**Kick-off: viola d'amore, seven playing and seven sympathetic strings**

Baroque ensembles and viola players who double keep asking us for a viola d'amore. It is bowed and held on the shoulder like a viola, with a second set of strings below the first that is never touched and rings in sympathy. We will build 12 a year, to order.

What players and their equipment fix:
- Playing strings are made for a sounding length of 350 to 370 mm. Playing strings pull about 55 N each, sympathetic ones about 30 N, all of them permanently.
- The bow must reach each playing string alone. At the end of the fingerboard the strings should stand 3 to 6 mm clear.
- Sympathetic strings must clear the structure by at least 1.5 mm along their sounding length.
- All fourteen strings are tuned by hand, without tools. Any tapered fit follows the violin trade's 1:30, so that repairers' reamers suit it.
- It must lie in our stock case, 850 x 270 x 130 mm inside.

Other targets:
- Ready to play, it weighs no more than 700 g, because it is held up for hours.
- The body carries 250 N through the bridge without sinking. That leaves room for heavier string sets.
- It lives in rooms at 35 to 65 % relative humidity and must stay closed and playable there.
- The selling price is EUR 6,000. That pays for about 100 hours at the bench and no tooling that only a series would repay.

Choice of processes and suppliers is open.

The designer's answer:

**What fourteen strings ask of a light box**

Seven playing strings pull 7 x 55 = 385 N and seven wires 7 x 30 = 210 N, so the structure is squeezed by 595 N all its life. The bridge turns the strings and feels only part of this. A middle string rises at 7.5 degrees from the nut and falls at about 16 degrees to the tailpiece, so it presses with 55 x (0.13 + 0.27) = 22 N. The outer strings press less and the wires about 5 N each. Together that is about 180 N, and I size for the 250 N in the brief.

**A cornerless body with a folded back**

A violin outline with corners needs six ribs and four corner blocks. A guitar-like outline needs two ribs, each 534 mm along the curve, and one block at each end. At 100 hours that decides it. The body is 408 mm long and 190, 141 and 241 mm wide at upper bout, waist and lower bout, which leaves room in a 270 mm case.

A carved, arched back would want thick maple and hours of hollowing. I use a flat maple back, 2.5 mm thick, folded upward by 9.5 degrees near the neck. The body is 56 mm deep at the edge and about 45 mm at the neck, where the player's hand comes round. The bend's inside radius is 80 mm, so the wood stretches by 1.25 / 81.25 = 1.5 %. Hot maple tears at about 1 to 2 %, so a metal strap must back its outer face during the bend. A flat plate is weak across its grain and moves with humidity, so two spruce bars cross it, and a 5 mm maple plate spreads the soundpost's load.

The top is spruce, 3 mm thick, routed inside and out to an arch that rises about 12 mm above the rim. A spruce bass bar, 280 x 5.5 x 12 mm, runs under the bridge's bass foot. A 6.5 mm spruce soundpost stands 5.5 mm behind the treble foot. The rosette is 1.5 mm plywood, whose crossed plies leave no web with short grain only.

**Where fourteen pegs go**

Steel pins turned with a key would make a short head, but the brief rules out tools. Fourteen wooden pegs in one open box would send the wires between seven larger pegs and their windings, in a space that is 21 mm wide at the last large peg.

So there are two boxes in line. The first opens to the front and holds the seven large pegs. The wires dive under the nut, leave through that box's floor, run along the back of the head and enter a second box that opens to the back. Its narrowest peg still has 12.7 mm between the walls for its wraps. The head stays inside what the case leaves beside body, neck and end button: 850 - 408 - 145 - 7.5, or about 290 mm.

The pegs are rosewood, turned to 1:30, 6 mm across at mid-box for the strings and 4.8 mm for the wires. Taper friction in both 4.2 mm walls holds them.

**A neck that bends under the strings**

Neck, pegboxes and scroll are one piece of maple. The neck is thinnest about 27 mm from the nut, at 11 mm deep and 41 mm wide. There the strings and wires bend it with at most about 9,000 Nmm, which gives 18 MPa without help from the fingerboard. Maple breaks at about 100 MPa, or about half that under lasting load, so it holds. The root is 12 mm long and 30 mm wide, glued into a mortise in the spruce neck block.

**A tunnel under the fingerboard**

The wires could run in a trough cut into the neck, but the neck has only 11 mm to give. I hollow the fingerboard instead. A solid board of dense dark wood would wear well, but it costs weight at arm's length and a large piece of expensive timber. A hollow maple board with a 1 mm rosewood facing wears the same where fingers touch it.

The wires sound from a small grooved nut 5 mm inside the tunnel, where they stand 2 mm above the neck.

**A bridge crown for seven strings**

Seven strings on a flat crown cannot be bowed singly. The crown's radius is 43 mm and the notches are 8.5 mm apart across, so neighbours differ by at least 11 degrees round the curve. The bridge is maple, 5.5 mm thick at the feet and 2.2 mm at the top. The wires pass through seven 1.2 mm holes lower down.

**385 N round one button**

The strings end on a rosewood tailpiece. A bought 2.8 mm nylon cord loops from it over the saddle and round the end button. Each leg carries 385 / 2 = 193 N over 6.2 mm2, or 31 MPa. The wires hook on two brass pins beside the button. Button and pins sit in a maple tail block, which is harder than spruce around the holes.

Cord and wires together pull the saddle toward the neck with about 590 N, so a tenon anchors it in the block. Saddle and nuts are phenolic laminate: hard, even and cheap to mill.

The top string is plain steel and touchy to tune, so it has a bought lever tuner on the tailpiece.

**Making twelve a year**

No mould or die pays. Ribs, linings and purfling are strips bent hot over a form, so their thickness is even and their curves gentle. The glued edges of ribs and lower linings are then routed to follow the back. One upper lining and one purfling strip serve both sides when turned over. Top, blocks, neck, fingerboard, bridge and tailpiece are routed, which asks for round inside corners. Rosette, facing and soundpost plate are laser cut, and the facing is then bent. Straps and soundpost are sawn. Pegs, button, pins and wire nuts are turned.

**Closing the box**

1. Glue bars, soundpost plate and both blocks to the back, then the ribs, lower linings, straps and upper linings.
2. Glue purfling, rosette and bass bar to the top, and close the body with it.
3. Set the soundpost on its plate through the treble sound hole. The model's order stands it there before the top.
4. Glue in the neck, then the wire nuts, fingerboard, facing, nut and saddle.
5. Push in button, hitch pins and pegs.
6. Stand the bridge, hang the tailpiece on its cord and string up. Only string tension keeps the bridge and tailpiece in place.

**Check against the brief**

- Sounding length 350 to 370 mm: met, 358 to 360 mm for the playing strings.
- Each string bowed alone: to be tested. The crown gives the angle, but bow pressure uses some of it up. Failing that, the crown must be rounder.
- Strings 3 to 6 mm above the board's end: met, 3.5 mm at the treble to about 5 mm at the bass.
- Wires 1.5 mm clear: met, 2 mm at the closest.
- Tuning by hand, 1:30 tapers: met for all fourteen pegs and the button.
- Case 850 x 270 x 130 mm: met, 771 x 241 x 116 mm lying on tail and head.
- Mass up to 700 g: met, 620 g.
- 250 N through the bridge: to be tested. I estimate 19 MPa in the top at 250 N. Spruce bears only about 3 MPa across the grain, so the share across it and the lasting sag must be worked out first.
- 595 N for good: not shown. Creep of neck and cord, the cord's knot and the 12 mm root's glue joint still need their sums.
- 35 to 65 % humidity: to be tested, once I know how far the back shrinks against its glued bars.
- Price: not costed, and the bench hours aren't added up. Two ribs, a flat back, shared strips, a faced maple fingerboard and no moulds serve it.

Weak spots:
- The facing is a plain cylinder without a lengthwise scoop, so the outer strings see a hump of up to about 0.3 mm. A scoop has yet to be drawn.
- The saddle has no notches for the wires; only pressure keeps them in place. It needs shallow ones.
- Peg fits scatter by more than their interference, so each peg is pushed in until it grips.
- The thinnest wire carries 30 N on 0.18 mm, or 1,180 MPa. Friction at the small nuts raises that while tuning, to an estimated 2,240 MPa at the peg against about 2,900 MPa at break.

design.py (build123d, millimetres) builds the pieces and their assembly, and ends with product, the parts list, where each made piece names the folder of its shop programs. Its other words: bodies: what moves as one, the first standing still; joins: how the copies of a body hold; joints: a tree, each at 0 in the pose drawn; holds_by: the pair that keeps a setting, or hand, or load; stops: copies that meet at the end of a range; followers: pushed along until they touch; cables: drawn only; order: each copy with the way it comes from, and how far; show: about six seconds of the product at work; comes_out: pulls right out; in_place: wound, tied or threaded where it sits; yearly: how many are made in a year; spec: the ratings, loads, sizes and flows of such a product. Part 1 of 2:

FILE: design.py
"""Viola d'amore with seven playing and seven sympathetic strings.
Body and neck are drawn with x from the neck joint to the tail and z up from the back; the bass side is -y."""
import math
from functools import cache
from itertools import accumulate

from build123d import *


# Body
BODY_L, BODY_H, TOP_T, BACK_T, RIB_T, EDGE_R = 408, 56, 3, 2.5, 1.3, 1
RIB_TOP = BODY_H - TOP_T
# Treble outline from the middle of the tail to the neck: a flat, then a bend's radius and angle.
OUTLINE = [(17, 110, 40), (2.5, 86, 68), (2.5, 250, 14), (10, 91, -54), (10, 280, 8), (2.5, 58, 81), (2.5, 105, -21)]
FOLD_X, FOLD_ANGLE, FOLD_R = 64, 9.5, 80
ARCH = [(5, 20, 0.2), (16, 37, 2.3), (30, 62, 4.6), (50, 83, 6.9), (78, 90, 9), (110, 83.5, 10.6), (145, 71, 11.8),
        (178, 66, 12.3), (210, 73, 12.4), (245, 92, 12.1), (280, 108, 11.3), (318, 115, 9.8), (350, 107, 7.7),
        (375, 89, 5.2), (392, 63, 2.7), (403, 32, 0.2)]  # x, half width, rise
ARCH_FOOT = BODY_H - 0.4
FLAME = [[(179, 33), (185, 32.5), (190.5, 38), (195.5, 44.5), (201, 46.5), (212, 46.5), (222, 46), (230.5, 48), (237, 54.5),
          (244, 63), (250, 67), (255, 66.5)],
         [(254, 72), (255.5, 79), (253, 84), (248.5, 84.5), (245, 80.5)],
         [(248.5, 79), (250, 74.5), (247.5, 72), (242, 71), (235.5, 66), (229.5, 58.5), (222, 54.5), (211.5, 53.5),
          (201, 53), (194, 49.5), (189, 41.5), (184.5, 35.5), (179, 34.7)]]
FLAME_TIP = 0.9  # the pointed corners keep the cutter's radius
ROSE_X, ROSE_D, ROSE_T, ROSE_LEDGE = 104, 35, 1.5, 2
ROSE_EYE, ROSE_PETAL, ROSE_SLOT, ROSE_RINGS = 3, (3.8, 1.7), (5.2, 2.4), (6.8, 8.7, 13.5)  # piercing
PURFLING_IN, PURFLING_T, PURFLING_H, GROOVE_W = 2, 0.9, 1.5, 1
LINING_T, LINING_H = 2, 7
STRAP_W, STRAP_T, STRAP_FLATS = 8, 2, (3, 4)  # on the outline's flats either side of the waist
STRAP_L = RIB_TOP - BACK_T - 2 * LINING_H
NECK_BLOCK_L, NECK_BLOCK_RUN, TAIL_BLOCK_L, TAIL_BLOCK_RUN = 28, 15, 15, 24  # runs are along the rib
MORTISE_L, MORTISE_W, MORTISE_R = 12, 30, 5
BASS_BAR_X, BASS_BAR_L, BASS_BAR_W, BASS_BAR_H = 200, 280, 5.5, 12
BACK_BARS, BACK_BAR_W, BACK_BAR_H = {"upper": (90, 174), "lower": (318, 230)}, 6, 10  # x, length
PLATE_W, PLATE_T, PLATE_GAP = 36, 5, 0.5  # it runs from lining to lining
POST_D, POST_BEHIND = 6.5, 5.5
SADDLE_L, SADDLE_W, SADDLE_TOP, SADDLE_R, SADDLE_EDGE = 8, 34, 62, 3, 1
TENON_T, TENON_W, TENON_H = 3.5, 24, 8  # under the saddle, in the tail block
BUTTON_Z, BUTTON_D, BUTTON_SHANK, BUTTON_NECK, BUTTON_GAP, BUTTON_OUT = 36, 12, 7, 8, 3.1, 7.5
HITCH_Y, HITCH_Z, HITCH_D, HITCH_NECK, HITCH_HEAD, HITCH_GAP, HITCH_OUT, HITCH_L = 10, 28, 3, 3.5, 6, 3, 5.5, 12
RIB_HOLES = [(0, BUTTON_Z, BUTTON_SHANK + 0.3), (HITCH_Y, HITCH_Z, HITCH_D + 0.3)]
GLUE, TIGHT, PUSHED, DRIVEN = 0.05, 0.03, 0.07, 0.1  # glue line; interference of pegs, button and hitch pins

# Neck and head
NUT_X, NUT_Z, NECK_ANGLE = -145, 50.3, 4
NECK_HALF, NECK_FLARE = 19.5, 0.035
HEAD_HALF, HEAD_TAPER, HEAD_WALL, HEAD_EDGE, CHIN_Z = 20, 3.3, 4.2, 1.2, 21.3
HEAD_FRONT = [(-171, 49.5), (-187.5, 48.5), (-204, 45), (-221, 39), (-238, 32), (-247, 29), (-253.5, 29.5)]
HEAD_THROAT = [(-255, 24.5), (-259, 20), (-267, 14.5), (-280, 8.5), (-297, 4), (-312, 2), (-326, 2.3), (-336.3, 6.5), (-341.3, 14),
               (-342.3, 21.5), (-339.8, 27), (-334.5, 29.3), (-329, 27.5), (-326, 22), (-327, 16), (-329.5, 13.7), (-332, 13.7)]
HEAD_BACK = [(-331.3, 10.5), (-327.5, 9.8), (-322, 12.5), (-318.3, 19), (-318.5, 27), (-323, 34), (-330, 37.7), (-336.5, 38.2),
             (-344.5, 35.5), (-351.5, 29), (-355, 19.5), (-354, 8), (-349, -2.5), (-339, -11), (-326.5, -16.3), (-310, -18.5),
             (-293, -17), (-276.5, -13), (-255.5, -5.5), (-237, 3), (-227.5, 6), (-217.5, 6)]
HEAD_NAPE = [(-216.5, 10.5), (-214, 14.5), (-208, 18.5), (-192, 22.3), (-175.5, 23.5), (-159, 22.8)]
FLUTE_R, FLUTE_Y, FLUTE_DEPTH, FLUTE_RUN = 6, 3.8, 1, (0.07, 0.5)
THROAT = [(-135.5, 18), (-133.7, 27), (-131.5, 34), (-127, 39), (-118, 41), (-80, 43.3), (-48, 45), (-34, 44), (-25.5, 38.5),
          (-22, 30), (-21, 20), (-20.5, 8)]  # under chin, neck and heel
SPINE_OUT = 2.5  # the neck's sections are widest so far outside its flat faces
FRONT_BOX = [(-151.5, 31), (-185, 31), (-213, 24), (-239, 14.5), (-260.5, 45)]  # floor of the first pegbox
REAR_BOX = [(-223, -10), (-223, 8), (-240.5, 10.5), (-247.5, 20.5), (-258.5, 12), (-279, 3.5), (-300, -1), (-314, -3.3), (-317, -30)]  # roof of the second
BOX_R = 3.2
SLOT_X, SLOT_L, SLOT_W, RAMP_ANGLE = -159.5, 7, 20, 58  # the wires' way down under the nut and out to the back
ROD_D, ROD_L, RODS = 5, 15, [(SLOT_X - SLOT_L / 2, 22.6), (-219, 6)]  # wire nuts on the back of the head
ROD_FROM_NUT, LANE_PITCH, LANE_DEPTH = 5, 1.9, 0.5  # the first wire nut, under the fingerboard, and the grooves of all three

# Pegs: x, z, side of the head, and how far the head is turned from level
PEG_TAPER, PEG_HOLE = 1 / 30, 1.5  # the violin makers' standard 1:30 peg taper, for the end button too
LARGE_PEGS = [(-163.5, 38, -1, 10), (-175.5, 38, 1, 5), (-188.5, 37, -1, 0), (-201, 34.5, 1, 15), (-213.5, 31, -1, -40),
              (-225, 26.5, 1, 20), (-237.5, 21.5, -1, -15)]
SMALL_PEGS = [(-248, 14, 1, 20), (-258.5, 6.5, -1, 0), (-268, 2, 1, 25), (-278, -1.5, -1, 75), (-288.5, -4, 1, 10),
              (-299.5, -6.5, -1, -65), (-308.5, -9, 1, 10)]
# Along a peg from the middle of the pegbox: tip, string hole, collar, end of the head; then diameters of shank, collar and head
LARGE = dict(tip=18.5, hole=4.5, collar=28, end=46, d=6, ring=8.5, head=17.5, thick=4.5)
SMALL = dict(tip=13.5, hole=0, collar=23, end=37, d=4.8, ring=6.5, head=12.5, thick=3.5)
COLLAR_L, PIP_D, TIP_DOME = 2, 2.4, 0.8

# Fingerboard, nut, bridge and tailpiece
BOARD_R, BOARD_CROWN, BOARD_RISE, FACING_T = 38, 11.3, 2.5, 1
BOARD_SKEW = 0.45  # the crown runs toward the treble, where the strings lie closest
BOARD_BASS, BOARD_TREBLE, BOARD_LIFT = 218, 263, 5
CHANNEL_LAND, CHANNEL_ROOF, TUNNEL_W, TUNNEL_H = 4.5, 3.2, 19, 4.5  # under fingerboard and nut
NUT_T, NUT_RISE, NUT_FALL, NUT_EDGE, NUT_PITCH = 6.5, 0.7, 10, 3, 5.4  # its top and its notches fall toward the pegs
BRIDGE_X, BRIDGE_TOP, BRIDGE_R, BRIDGE_SHIFT, BRIDGE_HALF, BRIDGE_PITCH = 213, 110.5, 43, -0.5, 31, 8.5
BRIDGE_FOOT_T, BRIDGE_TOP_T, FOOT_Y, FOOT_W = 5.5, 2.2, 19.5, 12
WIRE_Z, WIRE_PITCH, WIRE_HOLE = 81, 4.5, 1.2
TAIL_END, TAIL_SLOPE, TAIL_R, TAIL_T = (396, 0, 70), 9.7, 60, 3.5
TAIL_THICK = [(20, 5), (-20, 5), (-75, TAIL_T), (-140, TAIL_T)]  # x and thickness: it is stouter at the gut
TAIL_L, TAIL_SKEW, TAIL_HALF, TAIL_WAIST, TAIL_TIP = 111, 9, 26.5, 13, 10
TAIL_PITCH, TAIL_SETBACK, TAIL_HOLE, TUNER_POST = 6.5, 8, 2, 4
GUT_D, GUT_SEAT, GUT_HOLE, GUT_X, GUT_Y = 2.8, 3, 3.1, -10, 4  # a cello's gauge, for seven strings
GUT_OVER, GUT_UNDER, GUT_BEND = 0.9, 4.9, 2.8  # its middle over and under the tailpiece's face, and its bends there
TUNER_PIVOT, TUNER_TIP, TUNER_HOOK = (-19, 0, -5), -7.5, (-17.5, 0, 5)
# Both sets are tuned A2 D3 A3 D4 F#4 A4 D5; gauges from bass to treble
STRINGS = [1.1, 1, 0.9, 0.8, 0.75, 0.7, 0.22]  # metal wound on a synthetic core, the last plain steel; about 55 N each
NOTCH_DEPTHS = [max(d / 3, 0.15) for d in STRINGS]  # the steel string's sleeve for the bridge is left off
BRIDGE_NOTCH_DS = [max(round(d + 0.1, 2), 0.5) for d in STRINGS]
NUT_NOTCH_DS = [1.5 if d > 0.9 else 1 for d in STRINGS]  # round-bottomed, of two cutters' sizes
WIRES = [0.8, 0.6, 0.4, 0.3, 0.25, 0.22, 0.18]  # two wound and two plain of bronze, three of music wire; about 30 N each
BRONZE_WIRES, WRAPS, STRING_PULL, WIRE_PULL = 4, 4, 55, 30
SEVEN = range(-3, 4)


def sin(angle): return math.sin(math.radians(angle))
def tan(angle): return math.tan(math.radians(angle))


NECK = Pos(NUT_X, 0, NUT_Z) * Rot(0, -NECK_ANGLE, 0)  # on the neck's face, at the nut
BOARD_AXIS = Pos(0, 0, BOARD_CROWN) * Rot(0, -BOARD_RISE, BOARD_SKEW) * Pos(0, 0, -BOARD_R)
TAIL = Pos(TAIL_END) * Rot(0, TAIL_SLOPE, 0)
AT_TAIL = Location(Plane.YZ.offset(BODY_L))
NECK_L = -NUT_X / sin(90 - NECK_ANGLE)
POST_X = BRIDGE_X + POST_BEHIND + POST_D / 2


def at(place, *point):
    return (place * Pos(*point)).position


def walk(stretches, s):
    """The place s along flats and bends from the middle of the tail; its y points into the body."""
    place = Pos(BODY_L, 0) * Rot(0, 0, 90)
    for length, turn in stretches:
        part = max(min(s, length), 0)
        radius = length / math.radians(turn) if turn else 0
        place *= Pos(0, radius) * Rot(0, 0, turn * part / length) * Pos(0, -radius) if turn else Pos(part, 0)
        s -= length
    return place


STRETCHES = [s for flat, radius, turn in OUTLINE for s in ((flat, 0), (radius * math.radians(abs(turn)), turn))]
SHOULDER = walk(STRETCHES, math.inf)
STRETCHES.append((-SHOULDER.position.X / SHOULDER.x_axis.direction.X, 0))
STATIONS = [0, *accumulate(length for length, _ in STRETCHES)]
RIB_L = STATIONS[-1]
LINING_RUN = (TAIL_BLOCK_RUN, RIB_L - NECK_BLOCK_RUN)
PURFLING_RUN = (SADDLE_W / 2 + 0.5, RIB_L - 1)


def along(s, inset=0):
    return at(walk(STRETCHES, s), 0, inset)


def rim(inset, start=0, end=RIB_L):
    """Lines and arcs that run inset from the treble outline."""
    spans = [(max(a, start), min(b, end), turn) for a, b, (_, turn) in zip(STATIONS, STATIONS[1:], STRETCHES)]
    return [Edge.make_three_point_arc(along(a, inset), along((a + b) / 2, inset), along(b, inset)) if turn
            else Edge.make_line(along(a, inset), along(b, inset)) for a, b, turn in spans if b > a]


def band(inset, thick, start=0, end=RIB_L):
    ends = [Edge.make_line(along(s, inset), along(s, inset + thick)) for s in (start, end)]
    return Face(Wire([*rim(inset, start, end), *rim(inset + thick, start, end), *ends]))


def both_sides(edges):
    """The face inside a treble half and its mirror image."""
    return Face(Wire([*edges, *(edge.mirror(Plane.XZ) for edge in edges)]))


def outline(inset=0):
    return both_sides([*rim(inset), Edge.make_line(along(RIB_L, inset), (0, 0))])


def block_plan(neck):
    """An end block between the ribs, from lining to lining."""
    s, inner = (LINING_RUN[1], NECK_BLOCK_L) if neck else (LINING_RUN[0], BODY_L - TAIL_BLOCK_L)
    corner = along(s, RIB_T + 2 * LINING_T)
    with BuildLine() as half:
        add(rim(RIB_T, s) if neck else rim(RIB_T, 0, s))
        Line(along(s, RIB_T), corner)
        TangentArc((inner, 0), corner, tangent=(0, 1))
        if neck:
            Polyline(along(RIB_L, RIB_T), (0, along(RIB_L, RIB_T).Y - 1), (0, 0))
    return both_sides(half.edges())


def mortise(gap=0):
    with BuildSketch() as plan:
        RectangleRounded(2 * (MORTISE_L + gap), MORTISE_W + 2 * gap, MORTISE_R + gap)
    return plan.sketch


@cache
def under_back(lift):
    """All that lies under a face so far above the outside of the back."""
    fold = FOLD_X + lift * tan(FOLD_ANGLE / 2)
    with BuildPart() as room:
        with BuildSketch(Plane.XZ) as side:
            Polygon((-40, -5), (BODY_L + 10, -5), (BODY_L + 10, lift), (fold, lift), (-40, lift + (fold + 40) * tan(FOLD_ANGLE)), align=None)
            fillet(side.vertices().sort_by_distance((fold, lift))[0], FOLD_R + BACK_T - lift)
        extrude(amount=BODY_L / 2, both=True)
    return room.part


@cache
def arch(drop=0):
    """The swell of the top; dropped by the top's thickness it is the hollow inside."""
    sections = []
    for x, half, rise in ARCH:
        poles = [(x, half * y, ARCH_FOOT - drop + rise * z) for y, z in ((-1, 0), (-0.65, 0.4), (-0.4, 1.4), (0.4, 1.4), (0.65, 0.4), (1, 0))]
        sections.append(Wire([Edge.make_bezier(*poles), Edge.make_line(poles[-1], poles[0])]))
    return Solid.make_loft(sections)


def arch_z(x, y):
    return max(point.Z for point, _ in arch().find_intersection_points(Axis((x, y, 0), (0, 0, 1))))


def flame():
    with BuildSketch() as hole:
        with BuildLine():
            inner = Spline(*FLAME[0])
            eye = Spline(inner @ 1, *FLAME[1])
            outer = Spline(eye @ 1, *FLAME[2])
            RadiusArc(outer @ 1, inner @ 0, -FLAME_TIP)
        make_face()
        fillet(hole.vertices().sort_by_distance(inner @ 1)[0], FLAME_TIP)
    return hole.sketch


def rose_seat():
    """It slopes with the arch, so that the rosette lies flush."""
    low, high = (arch_z(ROSE_X + x, ROSE_D / 3) for x in (-ROSE_D / 2, ROSE_D / 2))
    return Pos(ROSE_X, 0, (low + high) / 2) * Rot(0, -math.degrees(math.atan2(high - low, ROSE_D)), 0) * Pos(0, 0, -ROSE_T)


def saddle_plan(gap=0):
    with BuildSketch() as plan:
        with Locations((BODY_L, 0)):
            RectangleRounded(2 * (SADDLE_L + gap), SADDLE_W + 2 * gap, 1.5 + gap)
    return plan.sketch


def tenon_plan(gap=0):
    with BuildSketch() as plan:
        with Locations((BODY_L - SADDLE_L + TENON_T / 2, 0)):
            SlotOverall(TENON_W + 2 * gap, TENON_T + 2 * gap, rotation=90)
    return plan.sketch


def top_shell():
    # The blank is two spruce halves joined along the middle; drawn as one
    with BuildPart() as hollow:
        add(arch(TOP_T))
        extrude([block_plan(True), block_plan(False)], BODY_H + 5, dir=(0, 0, 1), mode=Mode.SUBTRACT)
    with BuildPart() as shell:
        extrude(Pos(0, 0, RIB_TOP) * outline(), TOP_T, dir=(0, 0, 1))
        fillet(shell.edges().group_by(Axis.Z)[-1].filter_by(lambda edge: edge.center().X > 0.1), EDGE_R)
        add(arch())
        add(hollow.part, mode=Mode.SUBTRACT)
    return shell.part


def make_top():
    with BuildPart() as top:
        add(top_shell())
        with BuildSketch(Plane.XY.offset(BODY_H - PURFLING_H)):
            add(band(PURFLING_IN, GROOVE_W, SADDLE_W / 2 - 2))
            mirror(about=Plane.XZ)
        extrude(amount=2 * PURFLING_H, mode=Mode.SUBTRACT)
        with BuildSketch(Plane.XY.offset(RIB_TOP - 1)):
            add(flame())
            mirror(about=Plane.XZ)
            add([mortise(GLUE), saddle_plan(GLUE)])
        extrude(amount=20, mode=Mode.SUBTRACT)
        with Locations(rose_seat() * Pos(0, 0, 2 * ROSE_T)):
            CounterBoreHole(ROSE_D / 2 - ROSE_LEDGE, ROSE_D / 2, 2 * ROSE_T, 10)
    return top.part


def make_rosette():
    with BuildPart() as rosette:
        with BuildSketch():
            Circle(ROSE_D / 2 - GLUE)
            Circle(ROSE_EYE / 2, mode=Mode.SUBTRACT)
            with PolarLocations(ROSE_RINGS[0], 6):
                Ellipse(*ROSE_PETAL, mode=Mode.SUBTRACT)
            with PolarLocations(ROSE_RINGS[1], 6, 30):
                Circle(ROSE_EYE / 2, mode=Mode.SUBTRACT)
            with PolarLocations(ROSE_RINGS[2], 12, 15):
                SlotOverall(*ROSE_SLOT, rotation=90, mode=Mode.SUBTRACT)
        extrude(amount=ROSE_T)
    return rosette.part


def back_plan():
    with BuildSketch() as plan:
        add(outline())
        with Locations((SPINE_OUT, 0)):  # the button under the heel
            Ellipse(SPINE_OUT - THROAT[-1][0], along(RIB_L).Y + 0.5)
    return plan.sketch


def make_back():
    # Folded hot toward the neck. The blank is two maple halves joined along the middle; drawn as one
    with BuildPart() as back:
        extrude(back_plan(), BODY_H, dir=(0, 0, 1))
        add(under_back(BACK_T), mode=Mode.INTERSECT)
        add(under_back(0), mode=Mode.SUBTRACT)
    return back.part


def make_treble_rib():
    with BuildPart() as rib:
        extrude(band(0, RIB_T), RIB_TOP, dir=(0, 0, 1))
        add(under_back(BACK_T), mode=Mode.SUBTRACT)
        for y, z, d in RIB_HOLES:
            with Locations(AT_TAIL * Pos(y, z)):
                Hole(d / 2, 2 * RIB_T)
    return rib.part


def make_bass_rib():
    return mirror(make_treble_rib(), Plane.XZ)


def make_upper_lining():
    """Turned over, it serves on the bass side."""
    with BuildPart() as lining:
        extrude(band(RIB_T, LINING_T, *LINING_RUN), LINING_H, dir=(0, 0, 1))
    return lining.part


def make_treble_lining():
    with BuildPart() as lining:
        extrude(band(RIB_T, LINING_T, *LINING_RUN), RIB_TOP, dir=(0, 0, 1))
        add(under_back(BACK_T + LINING_H), mode=Mode.INTERSECT)
        add(under_back(BACK_T), mode=Mode.SUBTRACT)
    return lining.part


def make_bass_lining():
    return mirror(make_treble_lining(), Plane.XZ)


def make_purfling():
    with BuildPart() as purfling:
        extrude(band(PURFLING_IN + (GROOVE_W - PURFLING_T) / 2, PURFLING_T, *PURFLING_RUN), PURFLING_H, dir=(0, 0, 1))
    return purfling.part


def make_strap():
    with BuildPart() as strap:
        Box(STRAP_W, STRAP_T, STRAP_L)
    return strap.part


def make_neck_block():
    with BuildPart() as block:
        with BuildSketch():
            add(block_plan(True))
            add(mortise(GLUE), mode=Mode.SUBTRACT)
        extrude(amount=RIB_TOP)
        add(under_back(BACK_T), mode=Mode.SUBTRACT)
    return block.part


def button_d(depth):
    return BUTTON_SHANK - depth * PEG_TAPER


def make_tail_block():
    with BuildPart() as block:
        extrude(Pos(0, 0, BACK_T) * block_plan(False), RIB_TOP - BACK_T, dir=(0, 0, 1))
        extrude(Pos(0, 0, RIB_TOP) * tenon_plan(GLUE), -TENON_H - 0.5, mode=Mode.SUBTRACT)
        with Locations([AT_TAIL * Pos(y, HITCH_Z) for y in (-HITCH_Y, HITCH_Y)]):
            Hole(HITCH_D / 2, 2 * TAIL_BLOCK_L)
        with Locations(AT_TAIL * Pos(0, BUTTON_Z)):
            Cone(button_d(TAIL_BLOCK_L + 1) / 2, button_d(0) / 2, TAIL_BLOCK_L + 1, align=(Align.CENTER, Align.CENTER, Align.MAX), mode=Mode.SUBTRACT)
    return block.part


def bass_bar_side():
    ends = [(x, arch_z(x, FOOT_Y) - TOP_T - 3) for x in (BASS_BAR_X - BASS_BAR_L / 2, BASS_BAR_X + BASS_BAR_L / 2)]
    with BuildSketch() as side:
        with BuildLine():
            ThreePointArc(ends[0], (BASS_BAR_X, arch_z(BASS_BAR_X, FOOT_Y) - TOP_T - BASS_BAR_H), ends[1])
            Polyline(ends[0], (ends[0][0], 2 * BODY_H), (ends[1][0], 2 * BODY_H), ends[1])
        make_face()
    return side.sketch


def make_bass_bar():
    with BuildPart() as bar:
        with BuildSketch(Plane.XZ.offset(FOOT_Y)):
            add(bass_bar_side())
        extrude(amount=BASS_BAR_W / 2, both=True)
        add(arch(TOP_T), mode=Mode.INTERSECT)
    return bar.part


def back_bar(length):
    """Lies along x, and is scooped down at both ends."""
    with BuildPart() as bar:
        with BuildSketch(Plane.XZ):
            with BuildLine():
                Polyline((0, 0), (length / 2, 0), (length / 2, 3))
                scoop = TangentArc((length / 2, 3), (length / 2 - 35, BACK_BAR_H), tangent=(-1, 0))
                Line(scoop @ 1, (0, BACK_BAR_H))
                mirror(about=Plane.YZ)
            make_face()
        extrude(amount=BACK_BAR_W / 2, both=True)
    return bar.part


def make_upper_bar():
    return back_bar(BACK_BARS["upper"][1])


def make_lower_bar():
    return back_bar(BACK_BARS["lower"][1])


def make_post_plate():
    with BuildPart() as plate:
        with BuildSketch():
            with Locations((POST_X, 0)):
                Rectangle(PLATE_W, BODY_L)
            add(outline(RIB_T + LINING_T + PLATE_GAP), mode=Mode.INTERSECT)
        extrude(amount=PLATE_T)
    return plate.part


def post_end():
    """The post's length, and the slopes of the top above it along and across the body."""
    return (arch_z(POST_X, FOOT_Y) - TOP_T - BACK_T - PLATE_T,
            *((arch_z(POST_X + x, FOOT_Y + y) - arch_z(POST_X - x, FOOT_Y - y)) / 2 for x, y in ((1, 0), (0, 1))))


def make_soundpost():
    length, slope_x, slope_y = post_end()
    with BuildPart() as post:
        with BuildSketch():
            Circle(POST_D / 2)
        extrude(amount=length + POST_D)
        split(bisect_by=Plane((0, 0, length), z_dir=(-slope_x, -slope_y, 1)), keep=Keep.BOTTOM)
    return post.part


def neck_half(u):
    return NECK_HALF + NECK_FLARE * u


def head_half(x):
    return HEAD_HALF + (x - NUT_X) * tan(HEAD_TAPER)

def head_plan(inset=0):
    with BuildPart() as wedge:
        with BuildSketch():
            Polygon(*[(x, side * (head_half(x) - inset)) for x, side in ((-370, -1), (-130, -1), (-130, 1), (-370, 1))], align=None)
        extrude(amount=2 * BODY_H, both=True)
    return wedge.part


def head_side():
    nut, shoulder = at(NECK, -NUT_T, 0, 0), (NUT_X + (NUT_Z - CHIN_Z) * tan(NECK_ANGLE), CHIN_Z)
    with BuildSketch() as side:
        with BuildLine():
            Polyline(shoulder, (NUT_X, NUT_Z), (nut.X, nut.Z))
            Spline((nut.X, nut.Z), *HEAD_FRONT)
            Spline(HEAD_FRONT[-1], *HEAD_THROAT)
            Line(HEAD_THROAT[-1], HEAD_BACK[0])
            Spline(*HEAD_BACK)
            Spline(HEAD_BACK[-1], *HEAD_NAPE, shoulder)
        make_face()
    return side.sketch


def flute_path(radius):
    """Where the middle of a round of that radius runs, to hollow the scroll; it lifts off at both ends."""
    back, points = Edge.make_spline([Vector(p) for p in HEAD_BACK]), []
    for k in range(25):
        t = FLUTE_RUN[0] + (FLUTE_RUN[1] - FLUTE_RUN[0]) * k / 24
        depth = min(FLUTE_DEPTH, min(k, 24 - k) / 3 - 0.3)
        points.append(back @ t + (back % t).rotate(Axis.Z, -90) * (radius - depth))
    return points


def pegbox(corners, closing):
    with BuildPart() as room:
        with BuildSketch(Plane.XZ) as side:
            Polygon(*corners, *closing, align=None)
            fillet(side.vertices().filter_by(lambda v: (round(v.X, 1), round(v.Y, 1)) in corners[1:-1]), BOX_R + 0.8)
        extrude(amount=HEAD_HALF, both=True)
        add(head_plan(HEAD_WALL), mode=Mode.INTERSECT)
        walls = room.faces().sort_by(Axis.Y)
        fillet(walls[0].edges() + walls[-1].edges(), BOX_R)
    return room.part


def neck_shaft():
    """Chin, neck and heel: half ellipses that fan round both corners."""
    throat = Edge.make_spline([Vector(x, 0, z) for x, z in THROAT])
    spine = Wire.make_polygon([(NUT_X - 3 * SPINE_OUT, 0, THROAT[0][1]), at(NECK, -SPINE_OUT, 0, SPINE_OUT),
                               at(NECK, NECK_L + SPINE_OUT, 0, SPINE_OUT), (SPINE_OUT, 0, THROAT[-1][1])], close=False)
    sections = []
    for k in range(25):
        middle, low = spine @ (k / 24), throat @ (k / 24)
        half, down = neck_half(middle.X - NUT_X) + 0.2, low - middle
        plane = Plane(middle, x_dir=(0, 1, 0), z_dir=Vector(0, 1, 0).cross(down))
        arc = Edge.make_bezier(*[plane.from_local_coords(p) for p in ((half, 0), (half, down.length * 4 / 3), (-half, down.length * 4 / 3), (-half, 0))])
        sections.append(Wire([arc, Edge.make_line(arc @ 1, arc @ 0)]))
    with BuildPart() as shaft:
        add(Solid.make_loft(sections))
        with BuildSketch(Plane.XZ):
            Polygon((NUT_X, NUT_Z), (NUT_X + (NUT_Z - CHIN_Z) * tan(NECK_ANGLE), CHIN_Z), (-80, CHIN_Z), (-80, 0), (0, 0),
                    (0, at(NECK, NECK_L, 0, 0).Z), align=None)
        extrude(amount=2 * HEAD_HALF, both=True, mode=Mode.INTERSECT)
    return shaft.part


def peg_place(x, z, side, turn):
    """A peg's z runs from the middle of the pegbox toward its head."""
    return Pos(x, 0, z) * Rot(0, -turn, 0) * Rot(-90 * side, 0, 0)


def peg_d(size, z):
    return size["d"] + z * PEG_TAPER


ROD_PLACES = [NECK * Pos(ROD_FROM_NUT, 0, 0), *(Pos(x, 0, z) for x, z in RODS)]


def head_blank():
    with BuildPart() as head:
        with BuildSketch(Plane.XZ):
            add(head_side())
        extrude(amount=2 * HEAD_HALF, both=True)
        add(head_plan(), mode=Mode.INTERSECT)
        cheeks = head.faces().sort_by(Axis.Y)
        fillet((cheeks[0].edges() + cheeks[-1].edges()).filter_by(lambda edge: edge.length > 20 and edge.center().X < NUT_X - NUT_T), HEAD_EDGE)
    return head.part


def front_box():
    return pegbox([(FRONT_BOX[0][0], 70), *FRONT_BOX], [(FRONT_BOX[-1][0], 70)])


def rear_box():
    return pegbox(REAR_BOX, [(REAR_BOX[0][0], REAR_BOX[-1][1])])


def wire_way():
    """A ramp from the first wire nut down under the nut, and a slot through the pegbox's floor."""
    top = ROD_PLACES[0].position
    ends = [(x, top.Z + (x - top.X) * tan(RAMP_ANGLE)) for x in (top.X + 5, SLOT_X)]
    with BuildPart() as room:
        with BuildSketch(Plane.XZ):
            Polygon(*ends, (SLOT_X, ends[0][1]), align=None)
        extrude(amount=TUNNEL_W / 2, both=True)
        fillet(room.edges().group_by(SortBy.LENGTH)[-1], BOX_R)
        with BuildSketch(Plane.XY.offset(FRONT_BOX[0][1] + BOX_R)):
            with Locations((SLOT_X, 0)):
                SlotOverall(SLOT_W, SLOT_L, rotation=90)
        extrude(amount=-20)
    return room.part


def make_neck():
    with BuildPart() as neck:
        add(head_blank())
        for y in (-FLUTE_Y, FLUTE_Y):
            path = Edge.make_spline([Vector(p.X, y, p.Y) for p in flute_path(FLUTE_R)])
            with BuildSketch(Plane(path @ 0, x_dir=(0, 1, 0), z_dir=path % 0)):
                Circle(FLUTE_R)
            sweep(path=path, mode=Mode.SUBTRACT)
        add([front_box(), rear_box()], mode=Mode.SUBTRACT)
        for size, pegs in ((LARGE, LARGE_PEGS), (SMALL, SMALL_PEGS)):
            with Locations([peg_place(*peg) for peg in pegs]):
                Cone(peg_d(size, -HEAD_HALF) / 2, peg_d(size, HEAD_HALF) / 2, 2 * HEAD_HALF, mode=Mode.SUBTRACT)
        add(neck_root())
        add(wire_way(), mode=Mode.SUBTRACT)
        for place in ROD_PLACES:
            with BuildSketch(Plane(place)):
                SlotCenterToCenter(ROD_L, ROD_D, rotation=90)
                split(bisect_by=Plane.YZ)
            revolve(axis=place.y_axis, mode=Mode.SUBTRACT)
    return neck.part


def neck_root():
    with BuildPart() as root:
        extrude(mortise(), 2 * BODY_H)
        split(bisect_by=Plane.YZ)
        split(bisect_by=Plane(NECK), keep=Keep.BOTTOM)
        add(neck_shaft())
        add(under_back(BACK_T), mode=Mode.SUBTRACT)
    return root.part


def peg_side(size):
    """Half the turned peg, as radius and length."""
    tip, collar, end = -size["tip"], size["collar"], size["end"]
    start, ring = collar + COLLAR_L, size["ring"] / 2
    with BuildSketch() as side:
        with BuildLine():
            crown = Line((0, tip), (size["d"] / 4, tip))
            dome = TangentArc(crown @ 1, ((peg_d(size, tip + TIP_DOME) + TIGHT) / 2, tip + TIP_DOME), tangent=(1, 0))
            Polyline(dome @ 1, ((peg_d(size, collar) + TIGHT) / 2, collar), (ring, collar + 0.8), (ring, start))
            head = ThreePointArc((ring, start), (size["head"] / 2, (start + end) / 2), (PIP_D / 2, end))
            TangentArc(head @ 1, (0, end + PIP_D / 2), tangent=(0, 1))
            Line((0, end + PIP_D / 2), (0, tip))
        make_face()
    return side.sketch


def peg_cheek(size):
    """Three points of the hollow face of a peg's head: half thickness and length."""
    start, end = size["collar"] + COLLAR_L, size["end"] + PIP_D
    return [(size["ring"] / 2 + 0.2, start), (size["thick"] / 2 + 0.6, (start + end) / 2), (size["thick"] / 2, end)]


def peg(size):
    cheek = peg_cheek(size)
    with BuildPart() as part:
        with BuildSketch(Plane.XZ):
            add(peg_side(size))
        revolve(axis=Axis.Z)
        with BuildSketch(Plane.YZ):
            with BuildLine():
                ThreePointArc(*cheek)
                Polyline(cheek[0], (size["head"], cheek[0][1]), (size["head"], cheek[2][1]), cheek[2])
            make_face()
            mirror(about=Plane.YZ)
        extrude(amount=size["head"], both=True, mode=Mode.SUBTRACT)
        with Locations((0, 0, size["hole"])):
            Cylinder(PEG_HOLE / 2, size["head"], rotation=(90, 0, 0), mode=Mode.SUBTRACT)
    return part.part


def make_large_peg():
    return peg(LARGE)


def make_small_peg():
    return peg(SMALL)


LANES = [(k * LANE_PITCH, max(d + 0.1, 0.4)) for k, d in zip(SEVEN, WIRES)]  # place and width of each wire's groove


def make_wire_nut():
    with BuildPart() as rod:
        Cylinder(ROD_D / 2, ROD_L, rotation=(90, 0, 0))
        with BuildSketch():
            for y, width in LANES:
                with Locations((ROD_D / 2, y)):
                    Rectangle(2 * LANE_DEPTH, width)
        revolve(axis=Axis.Y, mode=Mode.SUBTRACT)
    return rod.part


BOARD_PLAN = [(0, -NECK_HALF), (BOARD_BASS, -neck_half(BOARD_BASS)), (BOARD_TREBLE, neck_half(BOARD_TREBLE)), (0, NECK_HALF)]


def board_round(radius):
    return BOARD_AXIS * Solid.make_cylinder(radius, BOARD_TREBLE + 20, Plane((-10, 0, 0), x_dir=(0, 0, -1), z_dir=(1, 0, 0)))


def channel(u):
    """Half width and height of the sympathetic strings' way under the fingerboard."""
    return neck_half(u) - CHANNEL_LAND, BOARD_CROWN + u * tan(BOARD_RISE) - CHANNEL_ROOF


def make_fingerboard():
    with BuildPart() as board:
        with BuildSketch():
            Polygon(*BOARD_PLAN, align=None)
        extrude(amount=BOARD_R)
        add(board_round(BOARD_R), mode=Mode.INTERSECT)
        with BuildSketch(Plane.XZ):  # the overhang thins toward its end
            with BuildLine():
                nick = JernArc((NECK_L, 1), (0, 1), 1.6, -115)
                Polyline(nick @ 1, (NECK_L + 8, 0.3), (BOARD_BASS, BOARD_LIFT), (BOARD_TREBLE, BOARD_LIFT), (BOARD_TREBLE, 0), (NECK_L, 0), nick @ 0)
            make_face()
        extrude(amount=BOARD_R, both=True, mode=Mode.SUBTRACT)
        for u in (0, BOARD_TREBLE):
            with BuildSketch(Plane.YZ.offset(u)):
                Ellipse(*channel(u))
        loft(mode=Mode.SUBTRACT)
    return board.part


def facing_face():
    with BuildPart() as outer:
        with BuildSketch():
            Polygon(*BOARD_PLAN, align=None)
        extrude(amount=BOARD_R)
        add(board_round(BOARD_R + FACING_T), mode=Mode.INTERSECT)
    return outer.faces().filter_by(GeomType.CYLINDER)[0]


def make_facing():
    with BuildPart() as facing:
        thicken(facing_face(), -FACING_T)
    return facing.part


def on_crown(radius, x, y):
    """A place on a crown whose ridge is the x axis, with z square to it."""
    return Pos(x, 0, -radius) * Rot(-math.degrees(math.asin(y / radius)), 0, 0) * Pos(0, 0, radius)


NUT_R, NUT_TOP = BOARD_R + FACING_T + NUT_RISE, BOARD_CROWN + FACING_T + NUT_RISE
NUT_RUN = NUT_T / sin(90 - NUT_FALL) - NUT_EDGE * tan((90 - NUT_FALL) / 2)  # from the front edge to the rounded one
NUT_PLACES = [Pos(0, 0, NUT_TOP) * on_crown(NUT_R, 0, k * NUT_PITCH) * Rot(0, -NUT_FALL, 0) for k in SEVEN]
BRIDGE_NOTCHES = [at(Pos(BRIDGE_X, BRIDGE_SHIFT, BRIDGE_TOP) * on_crown(BRIDGE_R, 0, k * BRIDGE_PITCH - BRIDGE_SHIFT), 0, 0, d / 2 - depth)
                  for k, d, depth in zip(SEVEN, BRIDGE_NOTCH_DS, NOTCH_DEPTHS)]


def nut_face():
    with BuildSketch() as face:
        Rectangle(2 * NECK_HALF, NUT_R, align=(Align.CENTER, Align.MIN))
        RectangleRounded(TUNNEL_W, 2 * TUNNEL_H, 2.5, mode=Mode.SUBTRACT)  # for the wires
    return face.sketch


def nut_slope(lift, turn):
    """A line so far above the nut's top: over the front edge, down the slope, and so far round the rear edge."""
    with BuildLine(Plane.XZ) as slope:
        run = Line((1, lift), (-NUT_RUN, lift))
        edge = JernArc(run @ 1, run % 1, NUT_EDGE + lift, turn)
        Line(edge @ 1, edge @ 1 + (edge % 1) * 1.8)
    return slope.wire()


def nut_notch(k):
    return NUT_PLACES[k] * nut_slope(NUT_NOTCH_DS[k] / 2 - NOTCH_DEPTHS[k], 40)


def make_nut():
    with BuildPart() as nut:
        with BuildSketch(Plane.XZ) as side:
            Polygon((0, NUT_TOP - NUT_R), (0, NUT_TOP), (-NUT_T, NUT_TOP - NUT_T * tan(NUT_FALL)), (-NUT_T, NUT_TOP - NUT_R), align=None)
            fillet(side.vertices().sort_by_distance((-NUT_T, NUT_TOP))[0], NUT_EDGE)
        revolve(axis=Axis((0, 0, NUT_TOP - NUT_R), (1, 0, 0)))
        extrude(Plane.YZ * nut_face(), 2 * NUT_T, both=True, mode=Mode.INTERSECT)
        for k, d in enumerate(NUT_NOTCH_DS):
            path = nut_notch(k)
            with BuildSketch(Plane(path @ 0, z_dir=path % 0)):
                Circle(d / 2)
            sweep(path=path, mode=Mode.SUBTRACT)
    return nut.part


def bridge_face():
    # Feet, kidneys and heart are of the usual pattern
    outer, inner, sole = FOOT_Y + FOOT_W / 2, FOOT_Y - FOOT_W / 2, arch_z(BRIDGE_X, FOOT_Y)
    with BuildSketch() as face:
        with BuildLine():
            Polyline((inner, sole + 2), (inner, sole - 3), (outer, sole - 3), (outer, sole + 0.5))
            ThreePointArc((outer, sole + 0.5), (outer - 3, sole + 5), (outer + 1, sole + 10))
            Line((outer + 1, sole + 10), (outer + 1, sole + 14))
            ThreePointArc((outer + 1, sole + 14), (outer - 6, sole + 19), (outer + 2.5, sole + 23))
            Polyline((outer + 2.5, sole + 23), (BRIDGE_HALF, sole + 31), (BRIDGE_HALF, BRIDGE_TOP + 1), (0, BRIDGE_TOP + 1))
            Spline((0, sole + 9), (inner - 3, sole + 7.5), (inner + 1.5, sole + 4.5), (inner, sole + 2), tangents=((1, 0), (-1, -0.5)))
            mirror(about=Plane.YZ)
        make_face()
        with Locations((BRIDGE_SHIFT, BRIDGE_TOP - BRIDGE_R)):
            Circle(BRIDGE_R, mode=Mode.INTERSECT)
        with Locations((0, WIRE_Z + 13)):
            SlotArc(CenterArc((0, 5), 6, -135, 90, mode=Mode.PRIVATE), 4, mode=Mode.SUBTRACT)
    return face.sketch


BRIDGE_WEDGE = [(BRIDGE_X - BRIDGE_FOOT_T, WIRE_Z), (BRIDGE_X - BRIDGE_TOP_T, BRIDGE_TOP)]


def make_bridge():
    with BuildPart() as bridge:
        with BuildSketch(Plane.YZ.offset(BRIDGE_X)):
            add(bridge_face())
            for notch, d in zip(BRIDGE_NOTCHES, BRIDGE_NOTCH_DS):
                with Locations((notch.Y, notch.Z)):
                    Circle(d / 2, mode=Mode.SUBTRACT)
            with Locations([(k * WIRE_PITCH, WIRE_Z) for k in SEVEN]):
                Circle(WIRE_HOLE / 2, mode=Mode.SUBTRACT)
        extrude(amount=-BRIDGE_FOOT_T)
        (x0, z0), (x1, z1) = BRIDGE_WEDGE
        split(bisect_by=Plane((x0, 0, z0), z_dir=(z1 - z0, 0, x0 - x1)))
        add(arch(), mode=Mode.SUBTRACT)
    return bridge.part


STRING_HOLES = [on_crown(TAIL_R, TAIL_SETBACK - TAIL_L - TAIL_SKEW * k * TAIL_PITCH / TAIL_HALF, k * TAIL_PITCH) for k in SEVEN]
TAILPIECE_HOLES = [*((place, TAIL_HOLE) for place in STRING_HOLES[:-1]), (STRING_HOLES[-1], TUNER_POST + 0.1)]
GUT_CORNERS = [(GUT_X, GUT_Y, GUT_OVER), (GUT_X, GUT_Y, -GUT_UNDER)]
TUNER = TAIL * STRING_HOLES[-1]


def tailpiece_plan():
    with BuildSketch() as plan:
        with BuildLine():
            bass, treble = (ThreePointArc((0, side * TAIL_TIP), (-48, side * TAIL_WAIST), (-TAIL_L - side * TAIL_SKEW, side * TAIL_HALF)) for side in (-1, 1))
            Line(bass @ 0, treble @ 0)
            Line(bass @ 1, treble @ 1)
        make_face()
        fillet(plan.vertices(), 1.5)
    return plan.sketch


def tailpiece_shell():
    with BuildPart() as shell:
        with BuildSketch(Plane.YZ.offset(TAIL_THICK[0][0] - 1)):
            with Locations((0, -TAIL_R)):
                Circle(TAIL_R)
            Rectangle(TAIL_R * 1.5, TAIL_R, mode=Mode.INTERSECT)
        extrude(amount=TAIL_THICK[-1][0] - TAIL_THICK[0][0] + 2)
        for x, thick in TAIL_THICK:
            with BuildSketch(Plane.YZ.offset(x)):
                with Locations((0, TAIL_T - thick - TAIL_R)):
                    Circle(TAIL_R - TAIL_T)
        loft(ruled=True, mode=Mode.SUBTRACT)
    return shell.part


def gut_seat():
    """The gut's way across the tailpiece, down through it and out under its end."""
    half = [*GUT_CORNERS, (3, GUT_Y, -GUT_UNDER)]
    return FilletPolyline(*((x, -y, z) for x, y, z in half[::-1]), *half, radius=GUT_BEND).wire()


def make_tailpiece():
    path = gut_seat()
    with BuildPart() as tailpiece:
        add(tailpiece_shell())
        extrude(tailpiece_plan(), TAIL_R / 2, both=True, mode=Mode.INTERSECT)
        for place, d in [*TAILPIECE_HOLES, *((Pos(GUT_X, y), GUT_HOLE) for y in (-GUT_Y, GUT_Y))]:
            with Locations(place):
                Cylinder(d / 2, 4 * TAIL_T, mode=Mode.SUBTRACT)
        with BuildSketch(Plane(path @ 0, z_dir=path % 0)):
            Circle(GUT_SEAT / 2)
        sweep(path=path, mode=Mode.SUBTRACT)
    return tailpiece.part


def make_saddle():
    with BuildPart() as saddle:
        with BuildSketch(Plane.XZ) as side:
            with Locations((BODY_L, RIB_TOP)):
                Rectangle(SADDLE_L, SADDLE_TOP - RIB_TOP, align=(Align.MAX, Align.MIN))
            for x, radius in ((BODY_L, SADDLE_R), (BODY_L - SADDLE_L, SADDLE_EDGE)):
                fillet(side.vertices().sort_by_distance((x, SADDLE_TOP))[0], radius)
        extrude(amount=SADDLE_W / 2, both=True)
        extrude(saddle_plan(), SADDLE_TOP + 1, mode=Mode.INTERSECT)
        extrude(Pos(0, 0, RIB_TOP) * tenon_plan(), -TENON_H)
    return saddle.part


def button_side():
    tip, root = ((button_d(depth) + PUSHED) / 2 for depth in (TAIL_BLOCK_L - 1, 0))
    neck, head = BUTTON_NECK / 2, BUTTON_D / 2
    with BuildSketch() as side:
        with BuildLine():
            Polyline((0, BUTTON_OUT), (0, -TAIL_BLOCK_L), (tip - 0.5, -TAIL_BLOCK_L), (tip, 1 - TAIL_BLOCK_L), (root, 0), (neck, 0),
                     (neck, BUTTON_GAP), (head, BUTTON_GAP), (head, BUTTON_GAP + 1.5))
            TangentArc((0, BUTTON_OUT), (head, BUTTON_GAP + 1.5), tangent=(1, 0))
        make_face()
    return side.sketch


def hitch_pin_side():
    shank, neck, head = (HITCH_D + DRIVEN) / 2, HITCH_NECK / 2, HITCH_HEAD / 2
    with BuildSketch() as side:
        with BuildLine():
            Polyline((0, HITCH_OUT), (0, -HITCH_L), (shank - 0.5, -HITCH_L), (shank, 1 - HITCH_L), (shank, 0), (neck, 0),
                     (neck, HITCH_GAP), (head, HITCH_GAP), (head, HITCH_GAP + 0.8))
            TangentArc((0, HITCH_OUT), (head, HITCH_GAP + 0.8), tangent=(1, 0))
        make_face()
    return side.sketch


def turned(side):
    with BuildPart() as part:
        with BuildSketch(Plane.XZ):
            add(side)
        revolve(axis=Axis.Z)
    return part.part


def make_end_button():
    return turned(button_side())


def make_hitch_pin():
    return turned(hitch_pin_side())


def make_tailgut():
    """One loop: across the tailpiece, down through it, over the saddle and round the button."""
    r = GUT_D / 2  # its knot is left off
    loop = BUTTON_NECK / 2 + r
    bend = SADDLE_TOP - SADDLE_R + (SADDLE_R + r) * tan((90 - TAIL_SLOPE) / 2)
    half = [*(at(TAIL, *corner) for corner in GUT_CORNERS), Vector(BODY_L + r, GUT_Y, bend),
            Vector(BODY_L + r, loop, BUTTON_Z + loop), Vector(BODY_L + r, loop, BUTTON_Z - loop)]
    radii = [GUT_BEND, GUT_BEND, SADDLE_R + r, 10, loop - 0.01]
    with BuildPart() as gut:
        with BuildLine() as path:
            FilletPolyline(*half, *(Vector(p.X, -p.Y, p.Z) for p in half[::-1]), radius=radii + radii[::-1], close=True)
        with BuildSketch(Plane(path.wire() @ 0, z_dir=path.wire() % 0)):
            Circle(r)
        sweep()
    return gut.part


def make_tuner_frame():
    with BuildPart() as frame:
        with Locations((4, 0, -TAIL_T - 0.06)):
            Box(6 - TUNER_PIVOT[0], 5, 3, align=(Align.MAX, Align.CENTER, Align.MAX))
        with Locations((-5, 0, 0)):
            Box(30, 2.2, 30, align=(Align.MAX, Align.CENTER, Align.CENTER), mode=Mode.SUBTRACT)
        with Locations(TUNER_PIVOT):
            Cylinder(0.7, 5, rotation=(90, 0, 0))
        with Locations((0, 0, -0.5)):
            Cylinder(TUNER_POST / 2, 7)
        Hole(1.25)
    return frame.part

def make_tuner_lever():
    x, _, z = TUNER_PIVOT
    with BuildPart() as lever:
        with BuildSketch(Plane.XZ):
            Polygon((3, TUNER_TIP), (x + 15, TUNER_TIP), (x + 2, z + 1), (x + 2, 2), (x + 3, 6.5), (x + 0.5, 6.5), (x - 2, 2),
                    (x - 2, TUNER_TIP - 1.5), (3, TUNER_TIP - 1.5), align=None)
            with Locations((x, z)):
                Circle(0.75, mode=Mode.SUBTRACT)
        extrude(amount=1, both=True)
    return lever.part


def make_tuner_nut():
    with BuildPart() as nut:
        Cylinder(3.25, 2, align=(Align.CENTER, Align.CENTER, Align.MIN))
        Hole(TUNER_POST / 2)
    return nut.part


def make_tuner_screw():
    with BuildPart() as screw:
        with BuildSketch(Plane.XZ):
            Polygon((0, TUNER_TIP), (0.3, TUNER_TIP), (1.25, TUNER_TIP + 0.7), (1.25, 7.5), (3.25, 7.5), (3.25, 10), (0, 10), align=None)
        revolve(axis=Axis.Z)
    return screw.part


LEAN = max(math.degrees(math.atan2(-p.Y, BODY_L - p.X)) for p in Edge.make_spline([Vector(p) for p in HEAD_BACK]).positions([k / 400 for k in range(400)]))
POSE = Pos(BODY_L, 0, 0) * Rot(0, LEAN, 0) * Pos(-BODY_L, 0, 0)
TURN_OVER, ACROSS = Rot(180, 0, 0), Rot(0, 0, 90)
STRAP_PLACES = [Pos(0, 0, (RIB_TOP + BACK_T) / 2) * side * walk(STRETCHES, STATIONS[2 * k] + OUTLINE[k][0] / 2) * Pos(0, RIB_T + STRAP_T / 2)
                for side in (Rot(), TURN_OVER) for k in STRAP_FLATS]

if __name__ == "__main__":
    lining, purfling, strap, rod, pin = make_upper_lining(), make_purfling(), make_strap(), make_wire_nut(), make_hitch_pin()
    large_peg, small_peg = make_large_peg(), make_small_peg()
    assembly = Compound(children=[
        POSE * make_back(),  # Back-1
        POSE * make_top(),  # Top-1
        POSE * make_treble_rib(),  # Treble rib-1
        POSE * make_bass_rib(),  # Bass rib-1
        POSE * make_neck_block(),  # Neck block-1
        POSE * make_tail_block(),  # Tail block-1
        POSE * make_treble_lining(),  # Treble lining-1
        POSE * make_bass_lining(),  # Bass lining-1
        POSE * Pos(0, 0, RIB_TOP - LINING_H) * lining,  # Upper lining-1
        POSE * Pos(0, 0, RIB_TOP) * TURN_OVER * lining,  # Upper lining-2
        *[POSE * place * strap for place in STRAP_PLACES],  # Rib strap
        POSE * Pos(BACK_BARS["upper"][0], 0, BACK_T) * ACROSS * make_upper_bar(),  # Upper back bar-1
        POSE * Pos(BACK_BARS["lower"][0], 0, BACK_T) * ACROSS * make_lower_bar(),  # Lower back bar-1
        POSE * Pos(0, 0, BACK_T) * make_post_plate(),  # Soundpost plate-1
        POSE * Pos(POST_X, FOOT_Y, BACK_T + PLATE_T) * make_soundpost(),  # Soundpost-1
        POSE * make_bass_bar(),  # Bass bar-1
        POSE * rose_seat() * make_rosette(),  # Rosette-1
        POSE * Pos(0, 0, BODY_H - PURFLING_H) * purfling,  # Purfling-1
        POSE * Pos(0, 0, BODY_H) * TURN_OVER * purfling,  # Purfling-2
        POSE * make_neck(),  # Neck-1
        POSE * NECK * make_fingerboard(),  # Fingerboard-1
        POSE * NECK * make_facing(),  # Fingerboard facing-1
        POSE * NECK * make_nut(),  # Nut-1
        *[POSE * place * rod for place in ROD_PLACES],  # Wire nut
        *[POSE * peg_place(*row) * large_peg for row in LARGE_PEGS],  # Large peg
        *[POSE * peg_place(*row) * small_peg for row in SMALL_PEGS],  # Small peg
        POSE * make_bridge(),  # Bridge-1
        POSE * make_saddle(),  # Saddle-1
        POSE * AT_TAIL * Pos(0, BUTTON_Z) * make_end_button(),  # End button-1
        *[POSE * AT_TAIL * Pos(y, HITCH_Z) * pin for y in (-HITCH_Y, HITCH_Y)],  # Hitch pin
        POSE * TAIL * make_tailpiece(),  # Tailpiece-1
        POSE * make_tailgut(),  # Tailgut-1
        POSE * TUNER * make_tuner_frame(),  # Tuner frame-1
        POSE * TUNER * make_tuner_lever(),  # Tuner lever-1
        POSE * TUNER * make_tuner_nut(),  # Tuner nut-1
        POSE * TUNER * make_tuner_screw(),  # Tuner screw-1
    ])


def world(place, *point):
    return [round(v, 3) for v in at(POSE * place, *point)]


def way(place, *direction):
    return [round(v, 5) for v in at(POSE * place, *direction) - at(POSE * place, 0, 0, 0)]


PEGS = {f"{kind} peg-{k}": row for kind, rows in (("Large", LARGE_PEGS), ("Small", SMALL_PEGS)) for k, row in enumerate(rows, 1)}
PEG_BODY = {copy: copy.lower().replace("-", " ") for copy in PEGS}
PEG_OF_STRING, PEG_OF_WIRE = (1, 3, 5, 7, 6, 4, 2), (2, 4, 6, 1, 3, 5, 7)  # each is wound on its own side of the pegbox
WIRES_ON_SADDLE = (-12, -10.5, -9, -7.5, 8, 10, 12)


def taut(start, end):
    """Both ends of the straight run between two bearings. A bearing is a middle and a radius, negative if the string runs under it."""
    (a, r), (b, s) = start, end
    gap = Vector(b.X - a.X, 0, b.Z - a.Z)
    spoke = gap.normalized().rotate(Axis.Y, math.degrees(math.acos((r - s) / gap.length)))
    return a + spoke * r, b + spoke * s


def string(d, finish, bearings, size, peg, over, start="frame", loop=()):
    """Over its bearings to the peg, where the wraps run from its own lane to the cross hole. over: 1 onto the top of the peg, -1 under it."""
    x, z, side, turn = PEGS[peg]
    radius, steps, hole = (size["d"] + d) / 2 + 0.25, 4 * WRAPS, size["hole"]
    lane, wraps = min(side * bearings[-1][0].Y, head_half(x) - HEAD_WALL - 2), WRAPS * (d + 0.25)
    outer = hole - wraps if lane < hole - 1 else max(lane, hole + wraps)
    runs = list(map(taut, bearings, [*bearings[1:], (Vector(x, side * outer, z), over * radius)]))
    through = list(loop)
    for a, b in runs:
        run = (b - a).normalized()
        through += [(a + run * 0.3, run), (b - run * 0.3, run)]
    first = math.degrees(math.atan2(runs[-1][1].Z - z, runs[-1][1].X - x))
    wound = 360 * WRAPS + (turn + 90 - first) * over % 180
    spokes = [Vector(1, 0, 0).rotate(Axis.Y, -first - over * wound * k / steps) for k in range(steps + 1)]
    coil = [(Vector(x, side * (outer + (hole - outer) * k / steps), z) + spoke * radius, spoke.rotate(Axis.Y, -90 * over) if k < steps else -spoke)
            for k, spoke in enumerate(spokes)]
    points = [["frame", world(Pos(), *p), way(Pos(), *run)] for p, run in through[:-1] + coil]
    points[0][0] = start
    return {"d": d, "finish": finish, "through": [*points, [PEG_BODY[peg], world(Pos(), x, side * hole, z), way(Pos(), *-spokes[-1])]]}


def playing_string(k):
    d, hole, nut, lift = STRINGS[k], TAIL * STRING_HOLES[k], NECK * NUT_PLACES[k], STRINGS[k] / 2 - NOTCH_DEPTHS[k]
    bridge = BRIDGE_NOTCHES[k] - (0, 0, (BRIDGE_NOTCH_DS[k] - d) / 2)
    tail = [at(TUNER, *TUNER_HOOK)] if k == 6 else [at(hole, 0, 0, -TAIL_T - 1), at(hole, -0.3, 0, d / 2 + 0.2)]
    edges = [(corner, 0) for corner in (*tail, bridge, bridge - (BRIDGE_TOP_T, 0, 0), at(nut, 0, 0, lift))]
    rear = (at(nut, -NUT_RUN, 0, lift) - (NECK * NUT_PLACES[3]).z_axis.direction * (NUT_EDGE + lift), NUT_EDGE + lift)
    return string(d, "stainless steel", [*edges, rear], LARGE, f"Large peg-{PEG_OF_STRING[k]}", 1, "tuner lever" if k == 6 else "frame")


def sympathetic_string(k):
    """The loops lie side by side behind the hitch pin's head, the thickest next to the rib."""
    d, y, lane = WIRES[k], WIRES_ON_SADDLE[k], LANES[k][0]
    inside = sum(other + 0.2 for other, place in zip(WIRES[:k], WIRES_ON_SADDLE) if place * y > 0)
    pin, r = Vector(BODY_L + 0.1 + inside + d / 2, math.copysign(HITCH_Y, y), HITCH_Z), (ROD_D + d) / 2 - LANE_DEPTH
    spokes = [Vector(0, 0, 1).rotate(Axis.X, angle) for angle in range(0, 360, 90)]
    twist = pin + (0, 0, 1.5 * HITCH_NECK)
    loop = [(twist, -spokes[0]), *((pin + spoke * (HITCH_NECK + d) / 2, spoke.rotate(Axis.X, 90)) for spoke in spokes[1:])]
    bearings = [(twist, 0), (Vector(BODY_L - SADDLE_R, y, SADDLE_TOP - SADDLE_R), SADDLE_R + d / 2),
                *((Vector(x, SEVEN[k] * WIRE_PITCH, WIRE_Z + (d - WIRE_HOLE) / 2), 0) for x in (BRIDGE_X, BRIDGE_X - BRIDGE_FOOT_T)),
                *((at(place, 0, lane, 0), over * r) for place, over in zip(ROD_PLACES, (1, -1, -1)))]
    return string(d, "phosphor bronze" if k < BRONZE_WIRES else "spring steel", bearings, SMALL, f"Small peg-{PEG_OF_WIRE[k]}", -1, loop=loop)


def made(folder, material, finish=None):
    return {"folder": folder, "material": material, "finish": finish or material}


def put(*copies, way_in=(0, 0, 1), place=Pos(), travel=70):
    return {"put": list(copies), "from": way(place, *way_in), "travel": travel}


AMBER = "#c8680f varnish"
EBONY = "#1e1b1a oil"
BONE = ("phenolic laminate", "white plastic")
FINE_TUNER = {"bought": "lever fine tuner for viola", "material": "mild steel S235", "finish": "blackened steel"}
RIBS, BLOCKS = ["Treble rib-1", "Bass rib-1"], ["Neck block-1", "Tail block-1"]
LOWER_LININGS, UPPER_LININGS = ["Treble lining-1", "Bass lining-1"], ["Upper lining-1", "Upper lining-2"]
BRACES, STRAPS = ["Upper back bar-1", "Lower back bar-1", "Soundpost plate-1"], [f"Rib strap-{k}" for k in range(1, 5)]
GLUED = {"Back-1": [*BLOCKS, *RIBS, *LOWER_LININGS, *BRACES, "Neck-1"],
         "Top-1": [*BLOCKS, *RIBS, *UPPER_LININGS, "Bass bar-1", "Rosette-1", "Purfling-1", "Purfling-2"],
         **{rib: [*BLOCKS, LOWER_LININGS[k], UPPER_LININGS[k], *STRAPS[2 * k:2 * k + 2]] for k, rib in enumerate(RIBS)},
         "Neck-1": ["Neck block-1", "Fingerboard-1", "Nut-1", "Wire nut-1", "Wire nut-2", "Wire nut-3"],
         "Fingerboard-1": ["Fingerboard facing-1"], "Saddle-1": ["Tail block-1", "Top-1"]}

product = {
    "name": "Viola d'amore, 7 + 7 strings",
    "yearly": 12,
